Subject: Robotic lawn mower for family gardens

Hello,

We sell garden tools through DIY stores and want a battery robotic mower for lawns of up to 500 m², kept inside a buried boundary wire. We expect to sell 30,000 a year. The factory cost should be at most US$130, without the dock.

It should cut a strip 160 mm wide, at a height that the owner sets by hand between 20 and 60 mm, and climb slopes of 15°. It runs on 20 V, two hours to a charge. People will carry it, so it may weigh no more than 6.5 kg and needs a grip that takes 110 N when the mower is snatched up.

It has to enter our existing dock, whose roof leaves 400 mm of width and 240 mm of height; the mower may be 550 mm long. The dock's two sprung charging pins stand 24 mm apart and 110 mm above the ground, reach 25 mm into the mower, and supply 21 V at 0.6 A.

It lives outdoors in sun, rain and wet clippings, and owners will hose it down, so we need IPX5. IEC 60335-2-107 applies. In particular, the blades must stop when the mower is lifted or when somebody hits its stop control, and it must not restart by itself. The stop control has to survive a push of 150 N and the height control a twist of 3 N m. Owners must be able to change the blades with a screwdriver.

We are an injection moulder with our own assembly line. Our tools open straight and take at most two side slides. Assembly is by hand, and we have no plastic welding.

Regards

# The design

## What the lawn and the slope ask

At 0.32 m/s a 160 mm cut sweeps 0.32 × 0.16 × 3,600 = 184 m² an hour. The mower wanders at random inside its wire, so I allow three passes: 500 m² then takes about 8 hours of mowing, or four charges. Refilling 2 Ah at 0.6 A takes at least 3.3 hours, so the lawn is done in about a day. Faster wheels are not needed.

The drive's worst case is the 15° slope at the full 6.5 kg. The slope takes 64 N × sin 15° = 16.5 N, and grass drag, taken as a tenth of the weight, adds 6.4 N.

## Three wheels, with the large ones leading

Four wheels need a rocking axle to stay on uneven ground, and a second caster to pay for. Three always stand. The two drive wheels lead and the caster trails, because a 95 mm radius climbs a turf edge far more easily than the caster's 33 mm. The large wheels also let the gearmotors lie on the axle line, with the chassis still 62 mm above the ground.

The cutting motor cannot stand over the gearmotors, so its axis lies 100 mm behind the axle. The caster's swivel follows 143 mm further back. With 80 mm to the blade tips and 52 mm to the tread when the caster swings forward, about 10 mm remains between them. The battery fills the nose. This gives a body 485 mm long.

## Blades that give way

A rigid bar is simple, but on a root it stops the whole rotor. I use a disc with three loose blades of 35 × 18 × 0.6 mm, pivoted at 53 mm radius. A 2.4 g blade at 2,800 rpm pulls 0.0024 × 293² × 0.062 = 13 N on its screw and carries only 0.4 J. The blades are stamped from stainless 420, hardened and ground on both long edges. Each hangs on an M4 shoulder screw in a brass insert. The motor drives the disc directly, with 0.15 N m × 293 rad/s = 44 W.

## Moving the deck 40 mm without jamming

A vertical slide is the obvious guide. The lifting point would be 55 mm from the motor's axis, though, and at a dirty friction of 0.3 such a slide jams if its guide is shorter than 2 × 0.3 × 55 = 33 mm. Clippings would also settle in it. I hang the deck on two arms, 144 mm between pins and 32 mm apart, which keep it level and swing only 8° each way.

A knob turns a cup-shaped cam with eight flat lands, 45° apart. The deck weighs about 0.8 kg, and the follower sits 53 mm along the arm, so the cam carries 8 × 144 / 53 = 22 N. The flat lands keep that load from turning the knob, and a ball plunger holds it against vibration. Arms and hinge blocks are glass-filled nylon, the cam is acetal, and the pins are stainless.

## Driving and steering

Each wheel has its own 36 mm planetary gearmotor, so steering needs no mechanism. The slope asks 23 N / 2 × 0.095 m = 1.1 N m a wheel, against 2 N m rated and 4 N m peak. A 608 bearing in a nylon housing carries the shaft close to the wheel, with a lip seal outside it.

A flat on the 8 mm shaft, 2 mm from its axis, would press the polypropylene hub with over 80 MPa at 4 N m, which it cannot bear. A 3 mm cross pin takes 4 / 0.008 = 500 N on each shear plane, against 3.2 kN. The nut clamps its washer on the shaft's shoulder, so the plastic cannot creep loose.

## One dry room

Sealing the outer shell would mean sealing round the wheel arches, knob and stop paddle. Instead, chassis and lid form one dry room for battery, boards and gearmotors, closed by an endless 3 mm silicone cord and 14 screws. The shell may leak. The deck works in a well outside this room, so its motor is bought to IP65. The height shaft passes up a fixed tube that ends above the lid, which avoids a rotating seal there.

Keys and display sit in a second sealed housing, screwed to the lid, so no lead runs to the shell. The cutting motor's cable hangs in a loop with slack for the deck's travel and enters through a grommet. The holes are 16 mm, so leads arrive with their plugs on.

## Stopping it

The stop paddle swings 5° on pegs, and its magnet works two Hall switches through the panel housing's wall. For lifting, a floating shell would need sprung mounts and room to move. I let the caster's stem drop 9 mm instead, which takes a magnet away from two more switches. Each pair feeds two latched channels: one opens the motor supply, the other brakes the cutter. A mower that falls on its side may not let the stem drop, so two accelerometers on the main board trip one channel each when it leans 25° for half a second. That is 10° more than the steepest lawn. Only the keys restart it.

## Price and tools decide the skins

At 30,000 a year the plastics are moulded. ASA for everything would hold its colour best but costs roughly twice as much a kilogram. The shell and wheels, the large outer pieces, are therefore black polypropylene, and ASA is kept for the top cover, console and small visible parts. Chassis and lid are glass-filled polypropylene with 3 mm walls.

The chassis spends its two slides on the axle pods, so nothing else may open sideways. The charging contacts are bronze leaves screwed under its nose, and the shell's own slide forms the recess in front of them.

## Building and repairing it

Axle units, caster and lifting gear go on the chassis first, then contacts, battery, boards and lid. Panel and knob follow. Shell, console, paddle and top cover are built as one unit that drops over them and is held by four screws. Wheels and disc come last.

Each blade comes off with one screw from below. The battery is the poor spot: shell, knob, lid and tray come off first, at least 25 screws. A hatch would add another seal and cost.

## Check against the brief

- **Lawn of 500 m²:** about a day by calculation; real coverage to be tested.
- **Boundary wire:** not shown. The nose board still lacks its sensing coils.
- **Cost:** not costed; parts and labour have to be priced against US$130. Polypropylene skins, bought gearmotors, one caster and no floating shell serve it; the missing sensors will add to it.
- **Cut:** met, 160 mm wide and 20 to 60 mm high in eight steps.
- **Slope:** torque met, 1.1 against 2 N m. Grip of plastic lugs on wet grass is to be tested.
- **20 V, two hours:** the pack's five lithium cells in series average 18 V, and 18 V × 2 Ah / 18 W = 2.0 hours, with no reserve. The charging diode also keeps the dock's 21 V from quite filling it, so larger cells are needed. The mean of 18 W is an estimate, to be tested.
- **Mass:** met, 5.5 of 6.5 kg.
- **Dock:** met, 485 × 324 × 213 mm within 550 × 400 × 240. The contacts are 24 mm apart at 110 mm height and lie about 22 mm in, so the pins are pressed back about 3 mm.
- **Grip, 110 N:** about 7 MPa in the loop when pulled aft; an upward snatch, which bends its arms, has to be worked out. The screws' hold in plastic is to be tested.
- **Stop, 150 N:** about 25 MPa in the paddle's pegs under an even push. At a corner one peg takes nearly all, 150 N × 6.5 mm / 21 mm³ = 46 MPa, about ASA's yield, so they must be thicker. The 2.6 mm shell roof under them lies beside an opening and may bend toward the lid; its sag has to be calculated, then tested.
- **Height control, 3 N m:** not shown. Even if they bore along their whole length, the shaft's flats would press cam and knob close to their yield, and they fit closely over only 4 mm. Both joints first need a close-fitting cross pin, then a test.
- **IPX5:** to be tested.
- **Sun:** not shown; the polypropylene needs a UV-stabilised grade and a weathering test.
- **IEC 60335-2-107:** not met yet. If only the nose is lifted the caster stays down and the blades run on; before release the nose needs lift sensing of its own, as the tilt sensors must let 15° slopes pass and trip too late. At 25° the drive wheels, 262 mm ahead of the caster's, are already more than 100 mm up. Collisions are sensed only by wheel current; a bump sensor has to be added too. A shell on sprung mounts could serve both, but its springs, travel and switches have to be worked out, and so do wider gaps round knob and panel, which are now 1 and 0.7 mm. The model still lacks both of these sensors. The blades' stopping time has to be measured too.
- **Blade change:** met, one cross-head screw a blade.
- **Tools and assembly:** met, with at most two slides and no welding.

design.py (build123d, millimetres) builds the pieces and their assembly, and ends with product, the parts list, where each made piece names the folder of its shop programs. Its other words: bodies: what moves as one, the first standing still; joins: how the copies of a body hold; joints: a tree, each at 0 in the pose drawn; holds_by: the pair that keeps a setting, or hand, or load; lifted: off the floor for this move; stops: copies that meet at the end of a range; loops: pins that close a linkage; couples: gears, screws, belts and cables; followers: pushed along until they touch; rolls: how it runs on the floor; springs: their two ends; cables: drawn only; order: each copy with the way it comes from, and how far; show: about six seconds of the product at work; comes_out: pulls right out; along: threaded on before the wire is fixed; yearly: how many are made in a year; spec: the ratings, loads, sizes and flows of such a product; drives: what moves each axis; tools: tool points with their payload. Part 1 of 3:

FILE: design.py
"""Robotic lawn mower, 160 mm cut, 20 V. The drive axle lies along y at x = 0; the nose, with the charging port, points to +x, the caster trails, and the left side is +y."""

import functools
import math

from build123d import *


# ---- Mouldings and screws
DRAFT, RIB_DRAFT, SHUT_OFF = 1, 0.6, 3.5  # degrees; the last where steel shuts on steel
LEAD_IN = 0.5
WALL = 3  # chassis, lid and deck
SKIN_WALL = 2.6
THIN_WALL = 2.4  # small mouldings
COVE, THIN_COVE, ROOT = WALL / 2, THIN_WALL / 2, 0.6  # radii: inside corners of walls, and roots of ribs and bosses
SEAM = 0.4
PILOT = {2.9: 2.3, 3.5: 2.8, 4.2: 3.3}  # for thread-forming screws
CLEAR = {2.9: 3.2, 3: 3.4, 3.5: 3.9, 4.2: 4.6}
BOSS = {2.9: 6.5, 3.5: 7.5, 4.2: 9}

# ---- Shell
ROOF_Z = 164  # the shell's flat top, under the console and the top cover
ROOF_FALL = ((98, ROOF_Z), (175, 124))  # x, z: it falls toward the nose
ROOF_WINDOW = ((-191, 36, 34), (-127, 36, 4), (-110, 76, 6), (-28, 76, 6), (-28, 9, 2), (-18, 7, 4))  # x, y, radius: knob and panel stand in it
SKIRT_Z, NOSE_SKIRT_Z = 40, 55
TAIL_ROWS = (  # z, then x, y from the middle of the tail round to the wheel arch
    (SKIRT_Z, ((-320, 0), (-315, 41), (-298, 84), (-270, 118), (-235, 140), (-195, 150), (-140, 152), (-70, 152))),
    (108, ((-313, 0), (-308, 40), (-292, 80), (-265, 113), (-232, 136), (-193, 146), (-140, 149), (-70, 149))),
    (141, ((-299, 0), (-295, 34), (-281, 67), (-257, 94), (-227, 112), (-189, 122), (-140, 125), (-70, 127))),
    (153, ((-273, 0), (-270, 29), (-260, 59), (-242, 84), (-217, 102), (-185, 113), (-140, 117), (-70, 119))),
    (167, ((-252, 0), (-249, 26), (-239, 52), (-224, 75), (-204, 91), (-178, 101), (-140, 107), (-70, 110))),
)
FLANK_SCOOP = ((175, 76), (151, 86), (135, 99), (124, 117), (119, 142), (117, 175))  # y, z at the wheel arch
FLANK_TOE = 3  # degrees by which the scoop turns in toward the tail
LIP, LIP_Z, LIP_TAIL_Z, LIP_TAIL_Y = 1.4, 49, 56, 82
LABEL_Y, LABEL_Z, LABEL_RISE = 64, 97, 0.6
TOOTH_PITCH, TOOTH_WIDTH, TOOTH_DEPTH = 7, 4.4, 1.4
NOSE_RIBS = (  # each from the skirt up: foot, waist, shoulder (x, y, z), then the ridge (x, y) where the top cover begins
    ((163, 0), (161, 0, 95), (158, 0, 126), (154, 0)),
    ((157, 54), (155, 54, 95), (153, 54, 126), (150, 55)),
    ((143, 102), (140, 100, 100), (135, 95, 138), (124, 85)),
    ((123, 140), (120, 137, 105), (112, 126, 152), (93, 105)),
    ((92, 168), (90, 164, 118), (80, 144, 174), (56, 115)),
    ((30, 172), (30, 168, 125), (25, 146, 197), (15, 119)),
    ((-45, 170), (-45, 165, 125), (-45, 141, 196), (-45, 119)),
    ((-125, 168), (-125, 163, 125), (-125, 140, 195), (-125, 119)),
)
RIDGE = ((-90, 118, 0), (52, 118, 230), (108, 98, 70), (148, 60, 10), (156, 0, 380))  # x, y, radius: the top cover's edge
NOSE_LAND = ((52, 143.5, 8), (59, 137.5, 3), (66, 149, 20), (78, 161.5, 40), (90, 171, 3), (95, 180, 0))  # y, z, radius: the nose's rim ends in a land, level with the top cover
FENDER_FOOT = (-96, 117, 168)
FENDER_FACES = ((-0.61, 0.67, 0.42), (-0.74, 0.67, 0.05))  # the ways that its two rear faces look
FENDER_INSIDE_Y = 123
ARCH = ((-103.5, 20, 0), (-99.5, 92, 10), (-96, 120, 10), (-92, 138, 6), (-77, 156, 6), (-52, 195, 5), (0, 199, 150), (52, 195, 90), (86, 173, 50), (97, 153, 12), (100, 125, 20), (103, 56.5, 7), (113, 54, 0), (113, 20, 0))  # x, z, radius; its rear edge leans 3 degrees, where the mould shuts
SCOOP_FOOT, SCOOP_TOP = (141, 98), (141, 68)  # the nose's two sunk panels: y of their ends
SCOOP_Z, SCOOP_DEPTH = 69, 3.5
PORT_Y, PORT_Z, PORT_HEIGHT, PORT_BACK, PORT_WINDOW_Z = 35, 114, 32, 143, 110
PORT_BEZEL, PORT_BEZEL_RISE = 4, 1.2
FLANK_RIBS, NOSE_RIB_SPOTS = ((-180, 146), (-124, 146), (-104, 132)), ((134, 88), (118, 122))  # x, y of the foot
SHELL_MOUNTS, MOUNT_PILOT_TOPS = ((-269, 56), (92, 86)), (143, 161)
COVER_SCREWS = ((-150, 101, 175), (-20, 104, 184), (70, 88, 168), (88, 22, 169))  # x, y, top of the shell's tower
CONSOLE_SCREWS = ((-200, 62, 178), (30, 62, 178))
TOWER_D = 13.8

# ---- Top cover and console
CROWN = ((-345, 175), (-305, 183), (-280, 187), (-240, 193), (-180, 196), (-100, 198), (-30, 198), (37, 195), (81, 187), (110, 176), (130, 164), (145, 152), (156, 140), (200, 85))  # x, z
CAMBER = ((0, 0), (50, 0.7), (88, 2.5), (116, 9), (150, 21))  # y, fall
NOSE_SWEEP = 0.0015
HUMP_ROWS = ((-125, 95, 0.62), (-45, 95, 0.64), (15, 93, 0.62), (56, 86, 0.56), (93, 78, 0.42), (123, 68, 0.25), (150, 58, 0.2))  # x, y of the valley, rise a mm outward
HUMP_BACK = ((-84, 118, 188), (-0.74, -0.25, 0.62))  # a point of its rear facet, and the way that looks
LOOP_OUTSIDE, LOOP_INSIDE = (-308, 110, 88), (-280, 90, 80)  # x, y, radius
LOOP_END, LOOP_FOOT = -76, ((-130, ROOF_Z), (-320, 173))  # x, z: its foot rises from the roof, and leaves room for fingers
LOOP_FACET_Z, LOOP_FACET_TILT = 178.5, 3.2  # the bevel on its outer edge begins at this height at the tail, and climbs until it runs out
CONSOLE_TAIL = (-254, 90, 84)
CONSOLE_SIDE = ((-35, 90, 400), (68, 73, 8), (78, 48, 4))
CONSOLE_BEVEL, CONSOLE_BEVEL_Z = 1.3, 183  # run a mm of rise, from this height
BADGE = (76, 97, -38, 38, 4)
RECESS_Z, STEP_DEPTH = 191.5, 1
RECESS_STEP = ((-213, 61, 59), (-33, 58, 14))  # x, y, radius
RECESS = ((-196, 45, 43), (-42, 45, 8))
KNOB_GAP, PANEL_GAP = 1, 0.7  # the shell lifts off over both

# ---- Panel
FIELD, FIELD_Z = (-100, -45, -42, 42, 7), RECESS_Z + 0.5  # the raised field round the keys and the display
HOUSING, HOUSING_FLANGE_Z, HOUSING_TOP = (-110, -32, -62, 62, 7), 166, RECESS_Z - SKIN_WALL - 1
HOUSING_SCREWS = ((-26, 0), (-45, 68), (-92, 68), (-116, 22))
PANEL_CORD, COLLAR_RIB, LID_WINDOW = 2, 2, (-64, -38, -32, 32, 5)
KEY_X, KEY_PITCH, KEY_SIZE = -87, 18.5, (12, 14)
DISPLAY_X, DISPLAY_SIZE, PANE_SIZE, PANE_RADIUS, PANE = -62, (15, 52), (22, 70), 6, 1
RAIN_AT, RAIN_SIZE, RAIN_TOP, RAIN_PITCH = (-66, 53), (25, 15), 199, 11

# ---- Stop paddle
PADDLE = ((-25, 180.8, 0), (-23.5, 213, 7), (12, 209, 12), (34.5, 195.5, 5), (35.2, 180.8, 0))  # x, z, radius
PADDLE_Y, PADDLE_EDGE, PADDLE_PLAY, PADDLE_SWING = 33.5, 4.5, 1, 5
PEG_D, PEG_Z, PIVOT_X, STOP_PEG_X, CRADLE_Y = 6, 184, 28, -16, 40
MAGNET_D, MAGNET_LENGTH, MAGNET_Y, MAGNET_Z = 12, 6, -24, 182.4  # it faces the two stop sensors through the panel's wall, 4 above them
TONGUE_Z, TONGUE_WIDTH = MAGNET_Z - MAGNET_D / 2 - 2, MAGNET_D + 4
SPRING_X, SPRING_TOP = -2, 200
SPRING_D, SPRING_WIRE, SPRING_COILS, SPRING_FREE = 14, 1, 8, 48

# ---- Chassis and lid
RIM_Z, PARTING_Z = 130, 122.5
TUB = ((-268, 34, 20), (-232, 95, 25), (44, 95, 30), (88, 70, 30), (131, 58, 20))  # x, y, radius at the rim
TUB_DRAFT = 1.5
TAIL_FLOOR, TROUGH_FLOOR, NOSE_FLOOR = 105, 71.5, 78
TUB_FLOOR = ((-290, TAIL_FLOOR, 0), (-47, TAIL_FLOOR, 1), (-45, TROUGH_FLOOR, 6), (17, TROUGH_FLOOR, 6), (24, NOSE_FLOOR, 3), (150, NOSE_FLOOR, 0))  # x, z, radius
TUNNEL = ((-203, 38.5, 5), (-226, 38.5, 2), (-226, 78.5, 2), (-192, 78.5, 3), (-182, 70, 5), (-55, 70, 5))  # the well in which the deck's arms and motor rise
HINGE_CEILING, TUNNEL_CEILING, ARM_STOP = 134, 150, 149.5
GROOVE_WIDTH, GROOVE_FLOOR, CHANNEL, CORD = 4, 125, 6, 3
LID_LOW, LID_HIGH, LID_DRAFT = 148, 158, 10
LID_SCREWS = ((-277, 20), (-200, 104), (-125, 104), (-48, 104), (41, 103), (104, 75), (140, 44))
FIN = ((62, 94, 3), (118, 98, 3), (133, 74, 3), (112, 56, 0), (62, 72, 0))
FIN_Z, FIN_WALL, FIN_INSIDE = 72, 2.3, 5  # the last: the radius of its hollow's corners, before the wall comes off
RATING_PAD = (25, 59, -51, 51, 1)
GROMMET_HOLE, VENT_HOLE, GROMMET_LIP = 16, 10, 2.5  # a lead's plug passes the hole ahead of its grommet
SHEATHED, CHARGE_WIRE, CHARGE_PITCH = 4.5, 1.8, 6
CHARGE_GROMMET, CUTTER_GROMMET = (65, -61), (-88, -82.3)
VENT_AT = (68, 32)
USB_AT, USB_BODY, USB_MOUTH, USB_CAP = (-31, 52), (8, 15, 16), (5.5, 13), (14, 34)
FLOOR_MARK, NOSE_FEET_Y = (-25, 18), 33
REAR_COVER = ((69, 40, 4), (100, 40, 20), (125, 35, 3))
REAR_COVER_Z, UNDER_BOSS_Z, REAR_COVER_SCREW = 65, 72, (104, 25)
POLE_RIB = 1.4
CONTACT_Y, CONTACT_SCREW_X, CONTACT_X, CONTACT_TOP = 12, 114, 139, 119
CONTACT_WIDTH, CONTACT_SHEET, CONTACT_BEND, CONTACT_EAR = 10, 0.8, 1.6, 5

# ---- Drive
AXLE_Z = 95
POD_X, POD_BOTTOM, POD_BACK, POD_FACE = 33, 62, 89, 108
POD_SCREW = (24, 22)
SPIGOT_D, SPIGOT_END, SPIGOT_STEP, SPIGOT_CORD = 47, 98, 96, 2
GEARBOX_Y, GEARBOX_D, GEARBOX_PLATE, GEARBOX_PCD, GEARMOTOR_LENGTH = 118, 36, 42, 35, 94
SHAFT_D, BEARING_D, BEARING_WIDTH = 8, 22, 7  # a 608 bearing and an 8 x 22 x 7 lip seal
DRIVE_PIN_Y, HUB_IN, HUB_OUT = 139, 137, 149
WHEEL_SHOULDER = HUB_OUT + 0.1  # the nut clamps its washer on the shaft, not on the plastic hub
WHEEL_R, RIM_R, WHEEL_IN, WHEEL_WIDTH = 95, 83, 124, 38
LUGS, SPOKES = 24, 3
WHEEL_POCKET = ((31, 15, 6), (47, 47, 8), (78, 0, 64))
WHEEL_SLOT, WHEEL_DIMPLE = (26, 62, -5.5, 5.5, 4.5), (70, 8)  # the dimple's radius and diameter
CAP_D, CAP_BORE, CAP_Z = 32, 26, 35
CATCH_WIDTH, CATCH_DEPTH, BARB = 6, 7, 0.6
WHEEL_POSE = (122, 40)  # a spoke's angle on the right and the left wheel

# ---- Caster
CASTER_X, CASTER_TRAIL, CASTER_R, CASTER_WIDTH, CASTER_HUB, CASTER_RIBS = -243, 19, 33, 38, 28, 20
ROD_D, ROD_BEND, ROD_TOP, ROD_SIDE = 8, 12, 128, 31
ROD_PATH = ((0, 0, ROD_TOP), (0, 0, 76), (-7, ROD_SIDE, 73), (-CASTER_TRAIL, ROD_SIDE, CASTER_R), (-CASTER_TRAIL, -20, CASTER_R))
SOCKET_BOTTOM, SOCKET_TOP, SOCKET_D, SOCKET_FLANGE, SOCKET_SCREW = 96, 118, 40, (22, 66), (4, 26)
DOME_TOP, DOME_ROOF = 136, 2
LIFT_MAGNET_D = 10  # the steel washer and stem behind it strengthen its field
CASTER_DROP = ROD_TOP - SOCKET_TOP - 1
WASHER, ROD_PIN_D, BUSH_D = 1.6, 2.5, 10
CASTER_WASHER_Y = CASTER_HUB / 2 + 0.2
ROD_PIN_Z, ROD_PIN_Y = SOCKET_BOTTOM - 1 - WASHER - ROD_PIN_D / 2, CASTER_WASHER_Y + WASHER + ROD_PIN_D / 2

# ---- Height of cut
CUT_HIGH, CUT_LOW, LEVELS = 60, 20, 8
HINGE_X, LOWER_HINGE_Z, UPPER_HINGE_Z = -208, 90, 122
ARM_Y, ARM_LENGTH, ARM_EYE, ARM_EYE_WIDTH, ARM_DEPTH, ARM_WEB = 58, 144, 13, 8, 12, 4
CROSSBARS, TRUSS_WEB, TRUSS_Y, TRUSS_END = (14, 29), 3.4, 29, 100
PIN_D, PIN_PLAY, LIFT_ROD_LENGTH, ROD_CHAMFER = 5, 0.2, 131, 1
EYE_BIAS = 0.08  # the deck's weight pushes on the upper arm and pulls on the lower: their eyes are set off so that it hangs level
LIFT_ROD_GROOVE = ARM_Y + ARM_EYE_WIDTH / 2 + 0.3
ARM_TILT = math.degrees(math.asin((CUT_HIGH - CUT_LOW) / 2 / ARM_LENGTH))
DECK_PIN_X = HINGE_X + ARM_LENGTH * math.cos(math.radians(ARM_TILT))
DECK_PINS_Z = tuple(z + (CUT_HIGH - CUT_LOW) / 2 for z in (LOWER_HINGE_Z, UPPER_HINGE_Z))
HINGE_BLOCK, HINGE_BLOCK_Z, HINGE_SCREW, HINGE_PEG_X, HINGE_PEG_D = (-16, 9.5, -18, 18, 2), LOWER_HINGE_Z - 8, (-9, 11.5), 1, 4
KNOB_X, KNOB_Z, KNOB_R, KNOB_HEIGHT, KNOB_POSE = -155, 192.5, 33, 18.5, -13
KNOB_HUB, KNOB_FOOT_Z, KNOB_SCREW_Z, APRON_Z = 14, 168.5, 173, 177.5
DETENT_Z, DETENT_GAP, DETENT_DROP, PLUNGER_D, PLUNGER_LENGTH, PLUNGER_COLLAR, PLUNGER_BALL, PLUNGER_STROKE = 181.5, 0.4, 1.1, 8, 9, 1.1, 6.5, 1.9
APRON_R = KNOB_R - (KNOB_Z - DETENT_Z) * math.tan(math.radians(RIB_DRAFT))
PLUNGER_X = KNOB_X + APRON_R + DETENT_GAP
CAM_R, CAM_WALL, CAM_Z, CAM_HUB_TOP, CAM_STEP = 18, 3, 103, 121, 45
FOLLOWER_AT, FOLLOWER_R, FOLLOWER_DROP = KNOB_X - HINGE_X, 2, 3.5
CAM_TUBE_D, CAM_TUBE_BOTTOM, CAM_TUBE_TOP, TUBE_RING_Z, SHAFT_FLAT = 14, 141, 163, 155.6, 2
CAM_SHAFT_BOTTOM, CAM_SHAFT_TOP, CAM_FLAT_Z, KNOB_FLAT_Z, END_PLAY = CAM_Z - 3, 186, CAM_HUB_TOP + 0.2, KNOB_FOOT_Z - 1, 0.3
CAM_GROOVE, TUBE_GROOVE = 5, 6  # across their floors, for DIN 6799 clips of these sizes
CAM_FLAT = CAM_GROOVE / 2 + 0.1  # it leaves the groove under the cam whole, so that the clip grips however it is turned

# ---- Deck and cutter, at the highest setting
DISC_X, DISC_R, DISC_POSE = -100, 64, 14
DECK_Z, DECK_SKIRT_Z, PEDESTAL_Z, PEDESTAL_D = 75, 56, 86, 54
DECK_PLAN = ((-202, 108, 2), (-80, 108, 30), (-51, 94, 3))
DECK_SECTION = ((106, DECK_SKIRT_Z - 6, 0), (95, DECK_Z + WALL, 8))  # y, z, radius
DECK_WALL_END = ((-63.5, 0, DECK_SKIRT_Z), (3, 0, -2))  # a point of the land in which each side wall ends, and the way that looks
DECK_NOTCH = (CASTER_X, 69)
DECK_SCREWS = ((-70, 61), (-128, 36))
CUTTER_D, CUTTER_LENGTH, CUTTER_PCD, CUTTER_LEAD_Z, GLAND = 48, 50, 38, 96, 8
HUB_Z, HUB_D, HUB_FLANGE, HUB_NECK, HUB_HEIGHT, HUB_SPIGOT, HUB_SPIGOT_LENGTH = 68, 30, 7, 16, 13, 12, 3
HUB_PCD, BLADE_PCD, BLADES = 23, 106, 3
BLADE_LENGTH, BLADE_WIDTH, BLADE_SHEET, BLADE_EYE, BLADE_HOLE, BLADE_CLIP, BLADE_BEVEL = 35, 18, 0.6, 8.5, 5.6, 5.5, 20
BLADE_SHOULDER, INSERT_HOLE, INSERT_LENGTH = 1.1, 5.6, 5.7  # an M4 heat-set insert
BLADE_POSE = (39, -120, 152)

# ---- Battery and boards
BATTERY = (27, 95, -47, 47, 9)
BATTERY_HEIGHT, PAD, PAD_SIZE = 21, 4, (58, 74)
TRAY_Z, TRAY_FOOT_Z, TRAY_SCREWS = 114, 104, ((-29, 67), (33, 62), (89, 53))
BOARD, SWITCH_HEIGHT = 1.6, 5
MAIN_AT, MAIN_SIZE, MAIN_HOLES = (24, 0, 122), (120, 110), ((-55, 50), (55, 50))
TILT_SPOTS = ((20, 4),)  # two accelerometers on the main board
PANEL_AT, PANEL_SIZE, PANEL_HOLES = (-71, 0, 176), (71, 90), ((-31.5, 40), (30, 40))
NOSE_AT, NOSE_SIZE, NOSE_HOLES = (115, 0, 96), (18, 96), ((0, 31),)
LIFT_AT, LIFT_SIZE, LIFT_HOLES = (CASTER_X + 12, 0, DOME_TOP + DOME_ROOF + 1.5 + BOARD), (36, 38), ((5, 14),)  # its parts face down, the two sensors over the caster's dome
PLUG_PITCH, PLUG_TOP = 2.5, 9.8  # JST XH
POWER_PITCH, POWER_TOP = 3.96, 16.5  # JST VH, three ways
CUTTER_PITCH, CUTTER_TOP = 3, 17.6  # Molex Micro-Fit, two rows of four
MAIN_SOCKETS = {  # kind, x, y, angle; only the two wheels' plugs are alike
    "J1": ("Battery", 54, -12, 90), "J2": ("Two-way", 38, -49, 0), "J3": ("Eight-way", -52, -30, 90), "J4": ("Eight-way", -52, 30, 90), "J5": ("Cutter", -4.5, -46, 0),
    "J6": ("Seven-way", -4, 0, 90), "J7": ("Four-way", -36, 49, 0), "J8": ("Five-way", -16, 49, 0), "J9": ("Six-way", 54, 22, 90),
}
PANEL_SOCKETS = {"J1": ("Seven-way", 27, 0, 90), "J2": ("Two-way", 5, 39, 0)}
NOSE_SOCKETS = {"J1": ("Six-way", 3, 16, 90)}
LIFT_SOCKETS = {"J1": ("Four-way", 12.5, 0, 90)}
XH_WAYS = {"Two-way": 2, "Four-way": 4, "Five-way": 5, "Six-way": 6, "Seven-way": 7, "Eight-way": 8}


# ---- Sketching and drafting


def slope(degrees):
    return math.tan(math.radians(degrees))


def along(table, x):
    """The value at x on a smooth curve through the table's pairs, which never overshoots them."""
    rates = [(b[1] - a[1]) / (b[0] - a[0]) for a, b in zip(table, table[1:])]
    tangents = [rates[0], *(2 * p * q / (p + q) if p * q > 0 else 0 for p, q in zip(rates, rates[1:])), rates[-1]]
    k = max(0, min(len(rates) - 1, sum(row[0] <= x for row in table) - 1))
    (x0, a), (x1, b) = table[k], table[k + 1]
    t, h = (x - x0) / (x1 - x0), x1 - x0
    return (1 + 2 * t) * (1 - t) ** 2 * a + t * (1 - t) ** 2 * h * tangents[k] + t * t * (3 - 2 * t) * b + t * t * (t - 1) * h * tangents[k + 1]


def both(half):
    """A list of (x, y, ...) followed by its mirror image in y, so that it runs all round."""
    return [*half, *((p[0], -p[1], *p[2:]) for p in reversed(half) if p[1])]


def across(half):
    """A list that starts on the middle line, led by its mirror image."""
    return [*((p[0], -p[1], *p[2:]) for p in reversed(half[1:])), *half]


def sides(*spots):
    return [(p[0], s * p[1], *p[2:]) for p in spots for s in (-1, 1)]


def polar(r, degrees, x=0, y=0):
    return x + r * math.cos(math.radians(degrees)), y + r * math.sin(math.radians(degrees))


def oblong(x0, x1, y0, y1, r=0):
    return [(x0, y0, r), (x1, y0, r), (x1, y1, r), (x0, y1, r)]


def outline(corners, z=0, inset=0):
    """The closed wire through corners (x, y, radius), moved inward by inset."""
    points = [Vector(c[0], c[1], z) for c in corners]
    way = math.copysign(1, sum(a.cross(b).Z for a, b in zip(points, points[1:] + points[:1])))
    turns = []
    for k, (p, corner) in enumerate(zip(points, corners)):
        a, b = (p - points[k - 1]).normalized(), (points[(k + 1) % len(points)] - p).normalized()
        p = p + Vector(-a.Y - b.Y, a.X + b.X) * (way * inset / (1 + a.dot(b)))
        r = corner[2] if len(corner) > 2 else 0
        r = r and max(r - inset * math.copysign(1, way * a.cross(b).Z), 0.3)
        half = math.acos(a.dot(b)) / 2
        turns.append((p - a * (r * math.tan(half)), p + (b - a).normalized() * (r / math.cos(half) - r), p + b * (r * math.tan(half)), r))
    edges = []
    for turn, following in zip(turns, turns[1:] + turns[:1]):
        if turn[3]:
            edges.append(Edge.make_three_point_arc(*turn[:3]))
        edges.append(Edge.make_line(turn[2], following[0]))
    return Wire(edges)


def slab(corners, z0, z1, inset=0, draft=DRAFT, on=Plane.XY):
    """A drafted extrusion that narrows from z0 to z1."""
    return Solid.make_loft([on * outline(corners, z0, inset), on * outline(corners, z1, inset + abs(z1 - z0) * slope(draft))], ruled=True)


def post(x, y, z0, z1, d, draft=DRAFT, on=Plane.XY):
    """A round boss or core pin, d across at z0, that narrows toward z1."""
    base = Plane(on.from_local_coords((x, y, z0)), z_dir=on.z_dir * (z1 - z0))
    high = abs(z1 - z0)
    return Solid.make_cone(d / 2, d / 2 - high * slope(draft), high, base) if draft else Solid.make_cylinder(d / 2, high, base)


def hole(x, y, z0, z1, d, on=Plane.XY):
    return post(x, y, z0, z1, d, 0, on)


def pilot(x, y, z0, z1, screw):
    """The drafted hole for a thread-forming screw that enters at z0."""
    return post(x, y, z0, z1, PILOT[screw] + 0.15, RIB_DRAFT)


def turned(points):
    """A half section (r, z), revolved about z."""
    with BuildPart() as body:
        with BuildSketch(Plane.XZ):
            Polygon(*points, align=None)
        revolve(axis=Axis.Z)
    return body.part


def bore(d, z0, z1, lead_ins=(LEAD_IN, LEAD_IN)):
    """A through hole along z, chamfered at z0 and at z1."""
    r, (a, b) = d / 2, lead_ins
    return turned([(0, z0), *[(r + a, z0)] * bool(a), (r, z0 + a), (r, z1 - b), *[(r + b, z1)] * bool(b), (0, z1)])


def pin_bore(x, z, d, y0, y1):
    """Along y from y0 out to y1, where it has its lead-in."""
    return Location((x, 0, z), (-90, 0, 0)) * bore(d, y0, y1 + 0.2, (0, LEAD_IN + 0.2))


def ring_of(shape, count, start=0):
    return [shape.rotate(Axis.Z, start + 360 * k / count) for k in range(count)]


def centred(x, y, size, r):
    return oblong(x - size[0] / 2, x + size[0] / 2, y - size[1] / 2, y + size[1] / 2, r)


def block(x0, x1, y0, y1, z0, z1):
    return Solid.make_box(abs(x1 - x0), abs(y1 - y0), abs(z1 - z0), Plane((min(x0, x1), min(y0, y1), min(z0, z1))))


SIDE_VIEW = Plane((0, 0, 0), (1, 0, 0), (0, -1, 0))  # sketched in x, z
END_VIEW = Plane.YZ  # sketched in y, z


def profile(corners, y0, y1, inset=0):
    """A side view (x, z, radius), extruded from y0 to y1."""
    return slab(corners, -y0, -y1, inset, 0, SIDE_VIEW)


def beyond(point, way, shift=0):
    """All that lies past the plane through point, moved by shift along the way that it looks."""
    return Solid.make_cylinder(700, 700, Plane(Vector(point) + Vector(way).normalized() * shift, z_dir=way))


def pair(shape):
    return [shape, shape.mirror(Plane.XZ)]


def one(shape):
    return shape.solids()[0] if len(shape.solids()) == 1 else shape


def sharp_edges(body, inside=True):
    """The edges in which two faces meet in a sharp inside corner, or else in an outside one."""
    met, sharp = {}, ShapeList()
    for face in body.faces():
        for edge in face.edges():
            normal = face.normal_at(edge @ 0.5) if edge.length > 1e-3 else Vector()
            turn = normal.cross(met.setdefault(edge, normal)).dot(edge % 0.5) if normal.length else 0
            if turn * (-1 if inside else 1) > 0.3:
                sharp.append(edge)
    return sharp


def boss_roots(body, spots):
    return [edge for edge in sharp_edges(body) if any(math.hypot(edge.center().X - x, edge.center().Y - y) < BOSS[3.5] / 2 + 1 for x, y, _ in spots)]


def at_height(edges, *heights):
    return [edge for edge in edges if any(all(abs((edge @ t).Z - z) < 0.1 for t in (0, 0.5, 1)) for z in heights)]


def spans(points):
    run = [0]
    for a, b in zip(points, points[1:]):
        run.append(run[-1] + math.dist(a, b))
    return run


def curve(points, z=0, inset=0):
    """The spline through points (x, y) at height z, moved to its right by inset."""
    run = spans(points)
    edge = Edge.make_spline([Vector(x, y, z) for x, y in points], parameters=run)
    ways = [edge.tangent_at(Vector(x, y, z)) for x, y in points]
    return Edge.make_spline([Vector(x + t.Y * inset, y - t.X * inset, z) for (x, y), t in zip(points, ways)], parameters=run)


def closed(*edges):
    """The edges joined into a loop by straight lines."""
    gaps = [(a @ 1, b @ 0) for a, b in zip(edges, edges[1:] + edges[:1])]
    return Wire([e for edge, (p, q) in zip(edges, gaps) for e in [edge] + ([Edge.make_line(p, q)] if (p - q).length > 1e-4 else [])])


def hull(rings, wall):
    """Open rings (x, y, z) from the lowest up, mirrored to their full width and moved inward by wall."""
    rings = [[Vector(p) for p in across(ring)] for ring in rings]
    run = spans([tuple(p) for p in rings[len(rings) // 2]])
    hand = math.copysign(1, rings[0][0].X - rings[0][len(run) // 2].X)
    edges = []
    for k, ring in enumerate(rings):
        edge, moved = Edge.make_spline(ring, parameters=run), []
        for i, p in enumerate(ring):
            steps = [rings[j + 1][i] - rings[j][i] for j in (k - 1, k) if 0 <= j < len(rings) - 1]
            normals = [edge.tangent_at(p).cross(step).normalized() * hand for step in steps]
            inward = sum(normals, Vector())
            inward = Vector(inward.X * (0 < i < len(ring) - 1), inward.Y, inward.Z) * (wall / inward.dot(normals[0]))
            moved.append(p + (inward if len(steps) == 2 else Vector(inward.X, inward.Y, -0.7 * wall)))
        edges.append(Edge.make_spline(moved, parameters=run))
    return edges


def blended(edges):
    """The solid inside one smooth face that runs through the open rings, shut by three planes."""
    face = Face.make_surface_from_array_of_points([[edge.geom_adaptor().Value(edge.geom_adaptor().LastParameter() * i / 36).Coord() for i in range(37)] for edge in edges], tol=0.1)
    low, *upright, high = face.edges().sort_by(lambda e: e.center().Z)
    lines = [Edge.make_line(e @ 0, e @ 1) for e in (low, high)]
    return Solid(Shell([face, Face(Wire([low, lines[0]])), Face(Wire([high, lines[1]])), Face(Wire([*upright, *lines]))])).fix()


# ---- The skin's bodies


def deck_z(x, y):
    """Height of the crowned surface that console and top cover share."""
    return along(CROWN, x + NOSE_SWEEP * y * y * (x > -60) * min(1, (x + 60) / 120)) - along([(-b, f) for b, f in CAMBER[:0:-1]] + list(CAMBER), y)


def hump_z(x, y):
    valley, rise = (along([(row[0], row[k]) for row in HUMP_ROWS], x) for k in (1, 2))
    return deck_z(x, valley) + rise * (y - valley)


def sunk(height, x, y, wall):
    """The height of the surface that lies wall under this one."""
    return height(x, y) - wall * math.hypot(1, height(x + 0.5, y) - height(x - 0.5, y), height(x, y + 0.5) - height(x, y - 0.5))


@functools.cache
def deck(wall=0):
    """All that lies under the crowned surface."""
    wires = []
    for x in range(-330, 171, 20):
        top = Edge.make_spline([Vector(x, y, sunk(deck_z, x, y, wall)) for y in range(-144, 145, 24)], parameters=list(range(13)))
        wires.append(closed(top, Edge.make_line((x, 144, 50), (x, -144, 50))))
    return Solid.make_loft(wires)


@functools.cache
def humped_deck(wall=0):
    """The crowned surface with the slopes that rise to the two fenders."""
    wires = []
    for x in range(-124, 157, 20):
        y0, y1 = along([row[:2] for row in HUMP_ROWS], x) - 14, 136
        wires.append(Wire.make_polygon([(x, y0, sunk(hump_z, x, y0, wall)), (x, y1, sunk(hump_z, x, y1, wall)), (x, y1, 70), (x, y0, 70)]))
    hump = Solid.make_loft(wires) - beyond(*HUMP_BACK, -wall)
    return one(deck(wall).fuse(*pair(hump)))


def flank_scoop(wall):
    wires = []
    for x in (-60, -330):
        edge = curve([(y - (FENDER_FOOT[0] - x) * slope(FLANK_TOE), z) for y, z in FLANK_SCOOP], x, -wall)
        wires.append(END_VIEW * closed(edge, Edge.make_line((190, 185, x), (190, 80, x))))
    return Solid.make_loft(wires, ruled=True)


def tail_body(wall):
    rings = hull([[(x, y, z) for x, y in row] for z, row in TAIL_ROWS], wall)
    return Solid.make_loft([closed(ring) for ring in rings], ruled=True).cut(*pair(flank_scoop(wall)))


def nose_scoop(wall):
    """The sunk panel at one corner of the nose: deepest at its foot, it runs out upward."""
    foot, wires = curve([rib[0] for rib in NOSE_RIBS[:6]]), []
    for z, depth, ends in ((SCOOP_Z - wall, 0, SCOOP_FOOT), (SCOOP_Z + 4 - wall, SCOOP_DEPTH, SCOOP_FOOT), (140, SCOOP_DEPTH + 1.2, SCOOP_TOP)):
        t0, t1 = (min((k / 200 for k in range(200)), key=lambda t: abs((foot @ t).Y - y)) for y in ends)
        spots = [(foot @ t + Vector(0, 0, z), foot % t) for t in (t0 + (t1 - t0) * k / 4 for k in range(5))]
        floor = [p + Vector(-t.Y, t.X) * (depth + wall + 0.5) + t * (wall / 2 * (1 - k / 2)) for k, (p, t) in enumerate(spots)]
        mouth = [p + Vector(t.Y, -t.X) * 14 + t * way * (18 + wall * 1.4) for (p, t), way in ((spots[-1], -1), (spots[0], 1))]
        wires.append(closed(Edge.make_spline(floor, parameters=list(range(5))), Edge.make_line(*mouth)))
    return Solid.make_loft(wires, ruled=True)


def nose_body(wall):
    ribs = []
    for foot, waist, shoulder, (x, y) in NOSE_RIBS:
        ridge = Vector(x, y, max(deck_z(x, y), hump_z(x, y)))
        inward = (ridge - Vector(shoulder)).normalized()
        crest = Vector(x if x < 0 else 0.75 * x, 0.65 * y, 240)
        points = [(*foot, NOSE_SKIRT_Z), waist, shoulder, tuple(ridge), tuple(ridge + inward * 10), tuple(crest)]
        stations = (0, 3, 6, 8, 9, 12)
        ribs.append([[along([(s, p[i]) for s, p in zip(stations, points)], k) for i in range(3)] for k in range(13)])
    body = blended(hull([[tuple(rib[k]) for rib in ribs] for k in range(13)], wall))
    ahead = block(-112, 200, -200, 200, 0, 260).cut(*(side for way in FENDER_FACES for side in pair(beyond(FENDER_FOOT, way, -wall))))
    return (body & ahead).cut(*pair(nose_scoop(wall)))


def over_roof(wall):
    """All that lies over the shell's roof: between the fenders, and over the whole tail."""
    well = slab(both([(-350, 170), (RIDGE[0][0], 170), *RIDGE]), 250, 100, -wall - 1.3, 0.55)
    if not wall:
        well += slab([*NOSE_LAND, *((-y, z, r) for y, z, r in NOSE_LAND[::-1])], ROOF_FALL[0][0], ROOF_FALL[1][0] - 5, 0, 0, END_VIEW)
    return well & profile([(-360, ROOF_Z), *ROOF_FALL, (175, 260), (-360, 260)], -180, 180, -wall)


@functools.cache
def shell_body(wall=0):
    """The shell as a solid, or with wall the room inside it."""
    return one(tail_body(wall).fuse(nose_body(wall)) - over_roof(wall))


def wheel_arches():
    return profile(ARCH, -200, 200) - block(-110, 120, -FENDER_INSIDE_Y, FENDER_INSIDE_Y, 150, 220)


def tail_band(z0, z1, rise):
    """The lower tail between two heights, raised by rise."""
    (low, a), (high, b) = TAIL_ROWS[:2]
    plan = lambda t: across([(p[0] + (q[0] - p[0]) * t, p[1] + (q[1] - p[1]) * t) for p, q in zip(a, b)])
    return Solid.make_loft([closed(curve(plan((z - low) / (high - low)), z, -rise)) for z in (z0, z1)], ruled=True)


def skirt_lip(wall):
    """The joggle round the tail's foot, which steps up under the label."""
    line = [(-170, 30), (170, 30), (170, LIP_Z), (LIP_TAIL_Y + 7, LIP_Z), (LIP_TAIL_Y, LIP_TAIL_Z), (-LIP_TAIL_Y, LIP_TAIL_Z), (-LIP_TAIL_Y - 7, LIP_Z), (-170, LIP_Z)]
    return tail_band(SKIRT_Z - bool(wall), LIP_TAIL_Z + 5, LIP - wall) & slab(line, -340, -80, wall, 0, END_VIEW)


def serrations():
    notches = []
    tooth = Face(Wire.make_polygon([(-6, -TOOTH_WIDTH, -TOOTH_DEPTH), (-6, TOOTH_WIDTH, -TOOTH_DEPTH), (-6, 0, TOOTH_DEPTH)]))
    for points, z, on_skirt in ((TAIL_ROWS[0][1], SKIRT_Z, lambda x: x < ARCH[0][0] - 3.5), ([rib[0] for rib in NOSE_RIBS], NOSE_SKIRT_Z, lambda x: x > ARCH[-1][0])):
        rim = curve(across(points), z)
        count = int(rim.length / TOOTH_PITCH / 2)
        for t in (0.5 + (k + 0.5) * TOOTH_PITCH / rim.length for k in range(-count, count)):
            if on_skirt((rim @ t).X):
                notches.append(Plane(rim @ t, (rim % t).cross(Vector(0, 0, 1)), (0, 0, 1)) * Solid.extrude(tooth, (12, 0, 0)))
    return notches


def port_mouth(grow=0, back=PORT_BACK):
    low, high = PORT_Z - PORT_HEIGHT / 2, PORT_Z + PORT_HEIGHT / 2
    corners = [(-PORT_Y, high, 3), (-PORT_Y, low + 8, 4), (8 - PORT_Y, low, 4), (PORT_Y - 8, low, 4), (PORT_Y, low + 8, 4), (PORT_Y, high, 3)]
    return slab(corners, 175, back, -grow - 0.5, 1.5, END_VIEW)


def port_windows():
    return [block(PORT_BACK - 5, PORT_BACK + 1, y - 4.5, y + 4.5, PORT_WINDOW_Z - 6, PORT_WINDOW_Z + 6) for y in (-CONTACT_Y, CONTACT_Y)]


def port_gutter():
    """Cores out the roof over the charging port."""
    return slab(oblong(PORT_BACK - 0.3, PORT_BACK + 6.5, -PORT_Y, PORT_Y, 1), 150, PORT_Z + PORT_HEIGHT / 2 + SKIN_WALL)


def towers(wall):
    """They rise from the roof to the bosses of the top cover and the console"""
    return [post(x, y, ROOF_Z - 1 - 1.5 * wall, z - wall, TOWER_D - 2 * wall) for x, y, z in sides(*COVER_SCREWS, *CONSOLE_SCREWS)]


def make_shell():
    port_floor = PORT_Z - PORT_HEIGHT / 2 - SKIN_WALL
    mounts = [post(x, y, 170, PARTING_Z + WALL, BOSS[4.2] + 1) for x, y in sides(*SHELL_MOUNTS)]
    with BuildPart() as room:
        add([shell_body(SKIN_WALL), skirt_lip(SKIN_WALL)])
        for x, foot in FLANK_RIBS:
            add(pair(Solid.make_loft([outline(oblong(x - t, x + t, y, 175), z) for z, y, t in ((SKIRT_Z + 4, foot, 0.5), (126, 121, 1.25))], ruled=True)), mode=Mode.SUBTRACT)
        for x, y in NOSE_RIB_SPOTS:
            add(pair(slab(oblong(x - 2, 175, y - 1.5, y + 1.5), 175, NOSE_SKIRT_Z + 5, 0, 0.5)), mode=Mode.SUBTRACT)
        add(mounts, mode=Mode.SUBTRACT)
        port_box = slab(oblong(PORT_BACK - SKIN_WALL - 0.4, 175, -PORT_Y - WALL, PORT_Y + WALL, 2), 145, port_floor, 0, 0.6)
        add(port_box.cut(*pair(beyond((0, PORT_Y - 8, port_floor + SKIN_WALL), (0, 1, -1), SKIN_WALL))), mode=Mode.SUBTRACT)
    with BuildPart() as shell:
        add(shell_body())
        add(tail_band(SKIRT_Z + 5, LABEL_Z + 5, LABEL_RISE) & slab(oblong(-340, -270, -LABEL_Y, LABEL_Y), SKIRT_Z, LABEL_Z, 0, 2))
        add(skirt_lip(0))
        add(nose_body(-PORT_BEZEL_RISE) & port_mouth(PORT_BEZEL, PORT_BACK + 11))
        add(room.part, mode=Mode.SUBTRACT)
        add(wheel_arches().cut(*mounts), mode=Mode.SUBTRACT)
        add([port_mouth(), *port_windows(), port_gutter()], mode=Mode.SUBTRACT)
        add(serrations(), mode=Mode.SUBTRACT)
        # cradles for the stop paddle's pegs, and its spring's guide
        for x, drop in ((PIVOT_X, 0.1), (STOP_PEG_X, (PIVOT_X - STOP_PEG_X) * math.sin(math.radians(PADDLE_SWING)))):
            cradle = slab(centred(x, CRADLE_Y, (14, 2.8), 0), ROOF_Z - 1, PEG_Z + 1.5, 0, RIB_DRAFT)
            add(pair(cradle - slab(centred(x, CRADLE_Y, (PEG_D + 0.3 + drop / 3, 8), 0), PEG_Z - PEG_D / 2 - drop, PEG_Z + 3, 0, -RIB_DRAFT)))
        add(post(SPRING_X, 0, ROOF_Z - 1, ROOF_Z + 10, SPRING_D - 2.6) - post(SPRING_X, 0, ROOF_Z + 11, ROOF_Z, SPRING_D - 6.6))
        add([pilot(x, y, PARTING_Z + 2, top, 4.2) for spot, top in zip(SHELL_MOUNTS, MOUNT_PILOT_TOPS) for x, y in sides(spot)], mode=Mode.SUBTRACT)
        add(towers(0))
        add(towers(SKIN_WALL) + [hole(x, y, z - 4, z + 1, CLEAR[3.5]) for x, y, z in sides(*COVER_SCREWS, *CONSOLE_SCREWS)], mode=Mode.SUBTRACT)
        add(slab(both(ROOF_WINDOW), ROOF_Z - 4, ROOF_Z + 1, 0, 0), mode=Mode.SUBTRACT)
    return shell.part


def cover_plan(inset):
    plan, tail = both([LOOP_OUTSIDE, (RIDGE[0][0] + 10, RIDGE[0][1], 200), *RIDGE[1:]]), LOOP_OUTSIDE[0]
    climb = Location((tail, 0, LOOP_FACET_Z - 0.4 * inset), (0, -LOOP_FACET_TILT, 0)) * Pos(-tail, 0, 0)
    facet = climb * (block(tail - 10, RIDGE[0][0] - 5, -130, 130, -2, 12) - slab(plan, -3, 13, inset - 2.5, 45))
    return slab(plan, 130, 235, inset, 0.55) - facet


def cover_opening(grow):
    return slab(both([LOOP_INSIDE, *CONSOLE_SIDE, (PADDLE[-1][0] + 1.2, PADDLE_Y + PADDLE_PLAY, 2)]), 160, 235, -SEAM - grow, -0.55)


def cover_room(wall):
    """Under the top cover: a channel along the loop, and open from the fenders on."""
    ahead = profile([(LOOP_END - 3, 100), (170, 100), (170, 240), (LOOP_END + 9, 240)], -140, 140)
    return (cover_plan(wall) - cover_opening(wall)).fuse(ahead) & humped_deck(wall)


def under_loop():
    return profile([(LOOP_FOOT[1][0], 100), (LOOP_END + 20, 100), (LOOP_END + 20, ROOF_Z), *LOOP_FOOT], -130, 130)


def make_top_cover():
    room = one(cover_room(SKIN_WALL))
    room = room.fillet(THIN_COVE, sharp_edges(room, False).filter_by_position(Axis.Z, ROOF_Z, 200).filter_by_position(Axis.X, LOOP_OUTSIDE[0], LOOP_END - 10))
    with BuildPart() as cover:
        add(cover_plan(0))
        add(under_loop(), mode=Mode.SUBTRACT)
        add(humped_deck(), mode=Mode.INTERSECT)
        add(cover_opening(0), mode=Mode.SUBTRACT)
        fillet(sharp_edges(cover.part).filter_by_position(Axis.Z, CONSOLE_BEVEL_Z, 200), COVE)  # the valleys beside the fenders
        add(room.cut(*(post(x, y, z + 30, z, BOSS[3.5] + 0.6) for x, y, z in sides(*COVER_SCREWS))), mode=Mode.SUBTRACT)
        fillet(boss_roots(cover.part, sides(*COVER_SCREWS)), ROOT)
        add([pilot(x, y, z - 1, max(deck_z(x, y), hump_z(x, abs(y)) * (x > LOOP_END)) - 3, 3.5) for x, y, z in sides(*COVER_SCREWS)], mode=Mode.SUBTRACT)
        add(slab(oblong(*BADGE), 170, 200, 0, 0) - deck(0.6), mode=Mode.SUBTRACT)
    return cover.part


def console_body(wall):
    horn = [(x, y, max(r, 2 * wall)) for x, y, r in (*CONSOLE_SIDE, (PADDLE[-1][0] + 0.8, PADDLE_Y + PADDLE_PLAY, 3))]
    notch = (PADDLE[0][0] - 2, PADDLE_Y + PADDLE_PLAY, 2)
    x, y, r = CONSOLE_TAIL
    rows = ((ROOF_Z - bool(wall), 0, 0), (CONSOLE_BEVEL_Z - wall / 2, 0, 0.2), (203 - wall / 2, (203 - CONSOLE_BEVEL_Z) * CONSOLE_BEVEL, 0.45))
    recess = slab(both(RECESS), RECESS_Z - wall, 205, -wall / 2, -35)
    recess = recess.fillet(THIN_COVE + wall, recess.edges().group_by(Axis.Z)[0])

    def loft(rows, ruled=True):
        return Solid.make_loft([outline(both([(x + run, y, r), *horn, notch]), z, wall + inset) for z, run, inset in rows], ruled)

    if wall == SKIN_WALL:  # inside, a blend runs from the wall into the bevel
        foot, (knee, _, inset), top = rows
        blend = [(knee + COVE * (2 * t - 1), COVE * CONSOLE_BEVEL * t * t, inset + 0.04 * t) for t in (0, 0.25, 0.5, 0.75, 1)]
        body = one((loft([foot, blend[0]]).fuse(loft(blend, False), loft([blend[-1], top])) & deck(wall)) - recess)
        body = body.fillet(THIN_COVE, body.faces().sort_by(Axis.Z)[-1].edges())
    else:
        body = (loft(rows) & deck(wall)) - recess
    return body - slab(centred(*RAIN_AT, RAIN_SIZE, 7), RECESS_Z - wall, 205, -wall - PANEL_GAP - 0.1, -DRAFT)


def keys():
    return [(KEY_X, (k - 1.5) * KEY_PITCH) for k in range(4)]


def rain_electrodes():
    return [(RAIN_AT[0] + s * RAIN_PITCH / 2, RAIN_AT[1]) for s in (-1, 1)]


def housing_screws():
    return both(HOUSING_SCREWS)


def spots_on(origin, holes):
    return [(origin[0] + x, origin[1] + y) for x, y in sides(*holes)]


def paddle_slots(grow=0):
    """Two whose tops keep the paddle's pegs down, one for its tongue, and one over a screw of the panel"""
    slots = [  # x, y, the size at the top, and its height
        *((x, 0, (PEG_D + 1.2, 2 * PADDLE_Y + 9), PEG_Z + PEG_D / 2 + play) for x, play in ((PIVOT_X, 0.1), (STOP_PEG_X, 0))),
        (PADDLE[0][0] - 3, MAGNET_Y, (6, TONGUE_WIDTH + 1.6), MAGNET_Z + MAGNET_D / 2 + 1),
        (PADDLE[0][0] - 3, 0, (6, 2 * PADDLE_Y + 2.6), TONGUE_Z),
    ]
    return [slab(centred(x, y, size, 0), top + grow, ROOF_Z - 1, -grow, -SHUT_OFF) for x, y, size, top in slots]

def make_console():
    bosses = [post(x, y, 200, z, BOSS[3.5] + 0.4) for x, y, z in sides(*CONSOLE_SCREWS)]
    with BuildPart() as console:
        add(console_body(0))
        add(slab(both(RECESS_STEP), 185, 205, 0, 0) - deck(STEP_DEPTH), mode=Mode.SUBTRACT)
        add(console_body(SKIN_WALL).cut(*bosses), mode=Mode.SUBTRACT)
        fillet(boss_roots(console.part, sides(*CONSOLE_SCREWS)), ROOT)
        add(hole(KNOB_X, 0, 180, 200, 2 * (KNOB_R + KNOB_GAP)), mode=Mode.SUBTRACT)  # also drains the recess, onto the lid
        add([slab(oblong(*FIELD), 185, 195, -PANEL_GAP, 0), slab(centred(*RAIN_AT, RAIN_SIZE, 7), 185, RECESS_Z + 0.5, -PANEL_GAP, 0)], mode=Mode.SUBTRACT)
        tick = block(KNOB_R + 2.5, KNOB_R + 6.5, -0.6, 0.6, RECESS_Z - 0.4, RECESS_Z + 1)
        add([Pos(KNOB_X, 0) * t for t in ring_of(tick, LEVELS, KNOB_POSE)], mode=Mode.SUBTRACT)
        add([pilot(x, y, z - 1, deck_z(x, y) - 3, 3.5) for x, y, z in sides(*CONSOLE_SCREWS)], mode=Mode.SUBTRACT)
        add(paddle_slots(), mode=Mode.SUBTRACT)
    return console.part


def housing_body(wall):
    box = slab(oblong(*HOUSING), HOUSING_FLANGE_Z - bool(wall), HOUSING_TOP - wall, wall)
    return box.fuse(slab(oblong(*FIELD), HOUSING_TOP - wall - 1, FIELD_Z - wall, wall))


def make_panel_housing():
    """A dry box on the lid for keys, display and stop sensors; only its field looks through the console"""
    plan, flange, board_top = oblong(*HOUSING), HOUSING_FLANGE_Z, PANEL_AT[2] + BOARD
    tongue_z, wall_x = LID_HIGH + 0.77 * PANEL_CORD, HOUSING[0] + THIN_WALL / 2
    bosses = [post(x, y, HOUSING_TOP, board_top, BOSS[2.9]) for x, y in spots_on(PANEL_AT, PANEL_HOLES)]
    room = one(housing_body(THIN_WALL))
    room = room.fillet(THIN_COVE, at_height(sharp_edges(room, False), HOUSING_TOP - THIN_WALL, FIELD_Z - THIN_WALL))
    with BuildPart() as housing:
        add(housing_body(0))
        fillet(sharp_edges(housing.part), ROOT)
        add(slab(plan, flange, flange + THIN_WALL, -COLLAR_RIB - 0.6))
        fillet(sharp_edges(housing.part), THIN_COVE)
        add([post(x, y, flange, flange + THIN_WALL, BOSS[3.5] + 2.5) for x, y in housing_screws()])
        add(post(0, DETENT_Z, wall_x, PLUNGER_X + PLUNGER_COLLAR, PLUNGER_D + 4.4, on=END_VIEW))
        add(room.cut(*bosses), mode=Mode.SUBTRACT)
        add(slab(plan, flange, tongue_z) - slab(plan, tongue_z - 1, flange + 1, THIN_WALL - 0.15))
        add(hole(0, DETENT_Z, HOUSING[0], PLUNGER_X, PLUNGER_D - 0.06, END_VIEW), mode=Mode.SUBTRACT)
        add([slab(centred(x, y, KEY_SIZE, 3), 188, 195, -0.3, 0) for x, y in keys()], mode=Mode.SUBTRACT)
        add(slab(centred(DISPLAY_X, 0, DISPLAY_SIZE, 2), 188, 195, 0, 0), mode=Mode.SUBTRACT)
        add(slab(centred(DISPLAY_X, 0, PANE_SIZE, PANE_RADIUS), FIELD_Z - PANE, 195, -0.3, 0), mode=Mode.SUBTRACT)
        add([hole(x, y, 183, 195, CLEAR[3]) for x, y in rain_electrodes()], mode=Mode.SUBTRACT)
        add([hole(x, y, board_top - 1, HOUSING_TOP - 1.6, PILOT[2.9]) for x, y in spots_on(PANEL_AT, PANEL_HOLES)], mode=Mode.SUBTRACT)
        add([hole(x, y, flange - 1, flange + 4, CLEAR[3.5]) for x, y in housing_screws()], mode=Mode.SUBTRACT)
    return housing.part


def cord_seal(path, cord):
    with BuildPart() as seal:
        with BuildSketch(Plane(path @ 0, z_dir=path % 0)):
            Circle(cord / 2)
        sweep(path=path)
    return seal.part


def make_panel_seal():
    """A 2 mm cord, moulded endless and drawn free, that the panel's tongue squeezes by 23 in 100"""
    return cord_seal(outline(oblong(*HOUSING), 0, THIN_WALL / 2), PANEL_CORD)


def make_display_pane():
    with BuildPart() as pane:
        with BuildSketch():
            RectangleRounded(*PANE_SIZE, PANE_RADIUS)
        extrude(amount=PANE)
    return pane.part


def make_key_mat():
    under, board_top = FIELD_Z - THIN_WALL, PANEL_AT[2] + BOARD
    frame = centred(KEY_X, 0, (19, 4 * KEY_PITCH + 2), 4)
    with BuildPart() as mat:
        add(slab(frame, board_top - 0.2, under))
        add(slab(frame, board_top - 1, under - 0.9, 1.6), mode=Mode.SUBTRACT)
        add([slab(centred(x, y, KEY_SIZE, 3), under, RECESS_Z + 1.1, 0, 2) for x, y in keys()])
        add([post(x, y, under, board_top + SWITCH_HEIGHT + 0.3, 4, 3) for x, y in keys()])
    return mat.part


def make_rain_cap():
    high = RAIN_TOP - HOUSING_TOP
    plan = centred(0, 0, RAIN_SIZE, 7)
    with BuildPart() as cap:
        add(slab(plan, 0, high, 0, 2))
        fillet(cap.edges().group_by(Axis.Z)[-1], 1.5)
        add(slab(plan, -1, high - 2, 1.8, 2).cut(*(post(s * RAIN_PITCH / 2, 0, high, 0, 6.8) for s in (-1, 1))), mode=Mode.SUBTRACT)
        add([post(s * RAIN_PITCH / 2, 0, 0, high + 1, CLEAR[3] + 0.1) for s in (-1, 1)], mode=Mode.SUBTRACT)
    return cap.part


def paddle_body(wall):
    side = profile([(PADDLE[0][0], PADDLE[0][1] - 2 * wall), *PADDLE[1:-1], (PADDLE[-1][0], PADDLE[-1][1] - 2 * wall)], -40, 40, wall)
    body = one(side & slab(oblong(-50, 50, -PADDLE_Y, PADDLE_Y), PADDLE[0][1] - 3, 220, wall, 1.5))
    return body.fillet(PADDLE_EDGE - wall, [edge for edge in body.edges() if abs(edge.center().Y) > 20 and edge.center().Z > PADDLE[0][1] + 1])


def make_stop_paddle():
    (back, foot, _), y, half = PADDLE[0], MAGNET_Y, TONGUE_WIDTH / 2
    ribs = [slab(centred(SPRING_X, 0, size, 0), 214, SPRING_TOP, 0, RIB_DRAFT) for size in ((2 * (SPRING_X - back), 1.9), (1.9, 2 * PADDLE_Y))]
    with BuildPart() as paddle:
        add(paddle_body(0))
        add(paddle_body(THIN_WALL).cut(post(SPRING_X, 0, 214, SPRING_TOP - 4, SPRING_D - 2.4), *ribs), mode=Mode.SUBTRACT)
        for peg_x in (PIVOT_X, STOP_PEG_X):
            add(pair(hole(peg_x, PEG_Z + 0.01, -PADDLE_Y + 1.5, -CRADLE_Y - 2, PEG_D, SIDE_VIEW)))
        add(post(SPRING_X, 0, SPRING_TOP - 5, 207.8, SPRING_D - 6.6), mode=Mode.SUBTRACT)
        # the tongue, with a cradle for the magnet
        rows = ((TONGUE_Z, -0.3, -0.4, 0), (foot + 0.5, -0.15, -0.1, 0.2))
        add(Solid.make_loft([outline(oblong(back + a, back + THIN_WALL + b, y - half - c, y + half + c), z) for z, a, b, c in rows], ruled=True))
        add(slab(oblong(back - MAGNET_LENGTH - 0.2, back, y - half, y + half), TONGUE_Z, MAGNET_Z - 1))
        add(hole(y, MAGNET_Z, back - MAGNET_LENGTH - 1, back - 0.1, MAGNET_D + 0.1, END_VIEW), mode=Mode.SUBTRACT)
    return paddle.part


def make_paddle_spring():
    with BuildPart() as spring:
        with BuildSketch():
            Circle(SPRING_D / 2)
            Circle(SPRING_D / 2 - SPRING_WIRE, mode=Mode.SUBTRACT)
        extrude(amount=SPRING_TOP - ROOF_Z)
    return spring.part


def d_prism(*rows):
    """Round with one flat, through rows of z, diameter and the flat's distance from the axis."""
    wires = []
    for z, d, x in rows:
        y = math.sqrt(d * d / 4 - x * x)
        wires.append(closed(Edge.make_three_point_arc((x, y, z), (-d / 2, 0, z), (x, -y, z))))
    return Solid.make_loft(wires, ruled=True)


def d_bore(flat, *rows):
    """The cam shaft's seat, through rows of z and how much it widens there."""
    return d_prism(*((z, SHAFT_D + 0.1 + 2 * more, flat + 0.05 + more) for z, more in rows))


def knob_body(wall):
    lobes = []
    for k in range(3):
        lobes += [(*polar(KNOB_R - 1, 120 * k - 11), 4.8), (*polar(KNOB_R - 1, 120 * k + 11), 4.8), (*polar(13.5, 120 * k + 60), 14)]
    foot = ((-2, 0.1),) if wall else ((1.6, -1.3), (3.4, -0.3), (5.5, 0.25))
    rows = (*foot, (KNOB_HEIGHT - 4 - wall / 2, 0.9), (KNOB_HEIGHT - 1.2 - 0.85 * wall, 2 - wall / 4), (KNOB_HEIGHT - wall, 4.2 - wall * 0.75))
    return Solid.make_loft([outline(lobes, z, wall + inset) for z, inset in rows], ruled=True)


def knob_screw_hole():
    return hole(0, KNOB_SCREW_Z - KNOB_Z, 0, -KNOB_R - 20, CLEAR[3], END_VIEW)


def make_height_knob():
    foot, apron, seat, screw = (z - KNOB_Z for z in (KNOB_FOOT_Z, APRON_Z, CAM_SHAFT_TOP, KNOB_SCREW_Z))
    top, inside = KNOB_HEIGHT - 1, KNOB_R - WALL
    floor = APRON_R - DETENT_DROP - 0.3
    flank = PLUNGER_BALL * (math.sqrt(2) - 1) / 2 - 0.3  # half the floor of a flute whose flanks, at 45 degrees, touch the ball
    flute = [(floor, -flank), (floor + 3, -flank - 3), (floor + 3, flank + 3), (floor, flank)]
    with BuildPart() as knob:
        add(turned([(0, 0), (KNOB_R, 0), (KNOB_R - 0.05, 1.6), (KNOB_R - 2, 2.6), (0, 2.6)]))
        add(knob_body(0))
        with Locations((0, 0, KNOB_HEIGHT)), PolarLocations(KNOB_R - 8.5, 3):
            Hole(1.4, 0.5)
        add(block(11, KNOB_R - 12, -0.5, 0.5, KNOB_HEIGHT - 0.4, KNOB_HEIGHT), mode=Mode.SUBTRACT)  # the pointer
        # an apron with a flute for each level, in which the panel's ball plunger catches
        add(post(0, 0, 0, apron, 2 * KNOB_R, RIB_DRAFT) - post(0, 0, apron - 1, 1, 2 * inside + 0.4))
        fillet(at_height(sharp_edges(knob.part), 0), THIN_COVE)
        add(knob_body(2), mode=Mode.SUBTRACT)
        add(ring_of(slab(flute, DETENT_Z - KNOB_Z + 5, apron - 1, 0.05, -RIB_DRAFT), LEVELS, -KNOB_POSE), mode=Mode.SUBTRACT)
        # the hub, keyed by the shaft's flat and held by a cross screw
        add(d_prism((foot, KNOB_HUB - 0.9, SHAFT_FLAT + 2.5), (top, KNOB_HUB, SHAFT_FLAT + 3)))
        add([d_bore(SHAFT_FLAT, (foot, 0.14 + LEAD_IN), (foot + LEAD_IN, 0.14), (seat - 4, 0), (seat, 0)), post(-1, 0, seat - 1, KNOB_HEIGHT - 2, 5.8)], mode=Mode.SUBTRACT)
        add([knob_screw_hole() & hole(0, 0, foot, 0, KNOB_HUB + 2), hole(0, screw, 1 - KNOB_HUB / 2, -KNOB_HUB, 6.2, END_VIEW)], mode=Mode.SUBTRACT)
    return knob.part


# ---- Drive wheels


def wheel_body(wall):
    """The wheel without its lugs, from its inner face up; with wall, the room inside it."""
    w, middle = WHEEL_WIDTH, WHEEL_WIDTH / 2
    face = [(CAP_D / 2 + 1, CAP_Z), (CAP_D / 2 + 6, CAP_Z - 1.5), (62, CAP_Z - 0.5), (RIM_R - 8, w - 0.5)]
    if wall:
        body = turned([(0, -1), (RIM_R - wall - 0.2, -1), (RIM_R - wall - 0.8, w - 0.5 - wall), *((r, z - wall) for r, z in face[::-1]), (0, CAP_Z - wall)])
    else:
        rim = [(RIM_R - 5.5, w - 0.5), (RIM_R - 5.2, w - 1.7), (RIM_R - 4, w - 1.7), (RIM_R - 3.7, w), (RIM_R - 0.5, w), (RIM_R, middle), (RIM_R - 0.5, 0)]
        body = turned([(0, 0), (0, CAP_Z), *face, *rim])
    pockets = ring_of(slab(both(WHEEL_POCKET), w + 1, middle + 1 - wall, -wall - 0.5, 11), SPOKES, 60) + ring_of(slab(oblong(*WHEEL_SLOT), w + 1, middle + 4 - wall, -wall - 0.3, 5), SPOKES)
    dimple = post(WHEEL_DIMPLE[0], 0, w + 1, w - 4.5 - wall, WHEEL_DIMPLE[1] + 2 * wall + 0.5, 5)
    return body.cut(*pockets, dimple, nut_well(wall))


def nut_well(wall):
    return post(0, 0, WHEEL_WIDTH, HUB_OUT - WHEEL_IN - wall, CAP_BORE + 2 * wall + 0.06, RIB_DRAFT)


def catch_windows():
    """In the nut's well, for the hub cap's two barbs"""
    return pair(slab(centred(0, CAP_BORE / 2 + 1.5, (CATCH_WIDTH + 2, 6.6), 0), HUB_OUT - WHEEL_IN - 4, CAP_Z - CATCH_DEPTH + 0.1, 0, SHUT_OFF))


def lug(z_end):
    section = lambda z, less, tip: Wire.make_polygon([(RIM_R - 2, less - 2, z), (tip, less - 1.1, z), (tip, 1.1 - less, z), (RIM_R - 2, 2 - less, z)])
    middle = WHEEL_WIDTH / 2
    rows = [(middle, 0, WHEEL_R), (z_end - 4, 0.2, WHEEL_R - 0.5), (z_end - 0.2, 0.3, RIM_R + 4)] if z_end else [(middle, 0, WHEEL_R), (0.2, 0.25, WHEEL_R - 0.5)]
    return Solid.make_loft([section(*row) for row in rows], ruled=True)
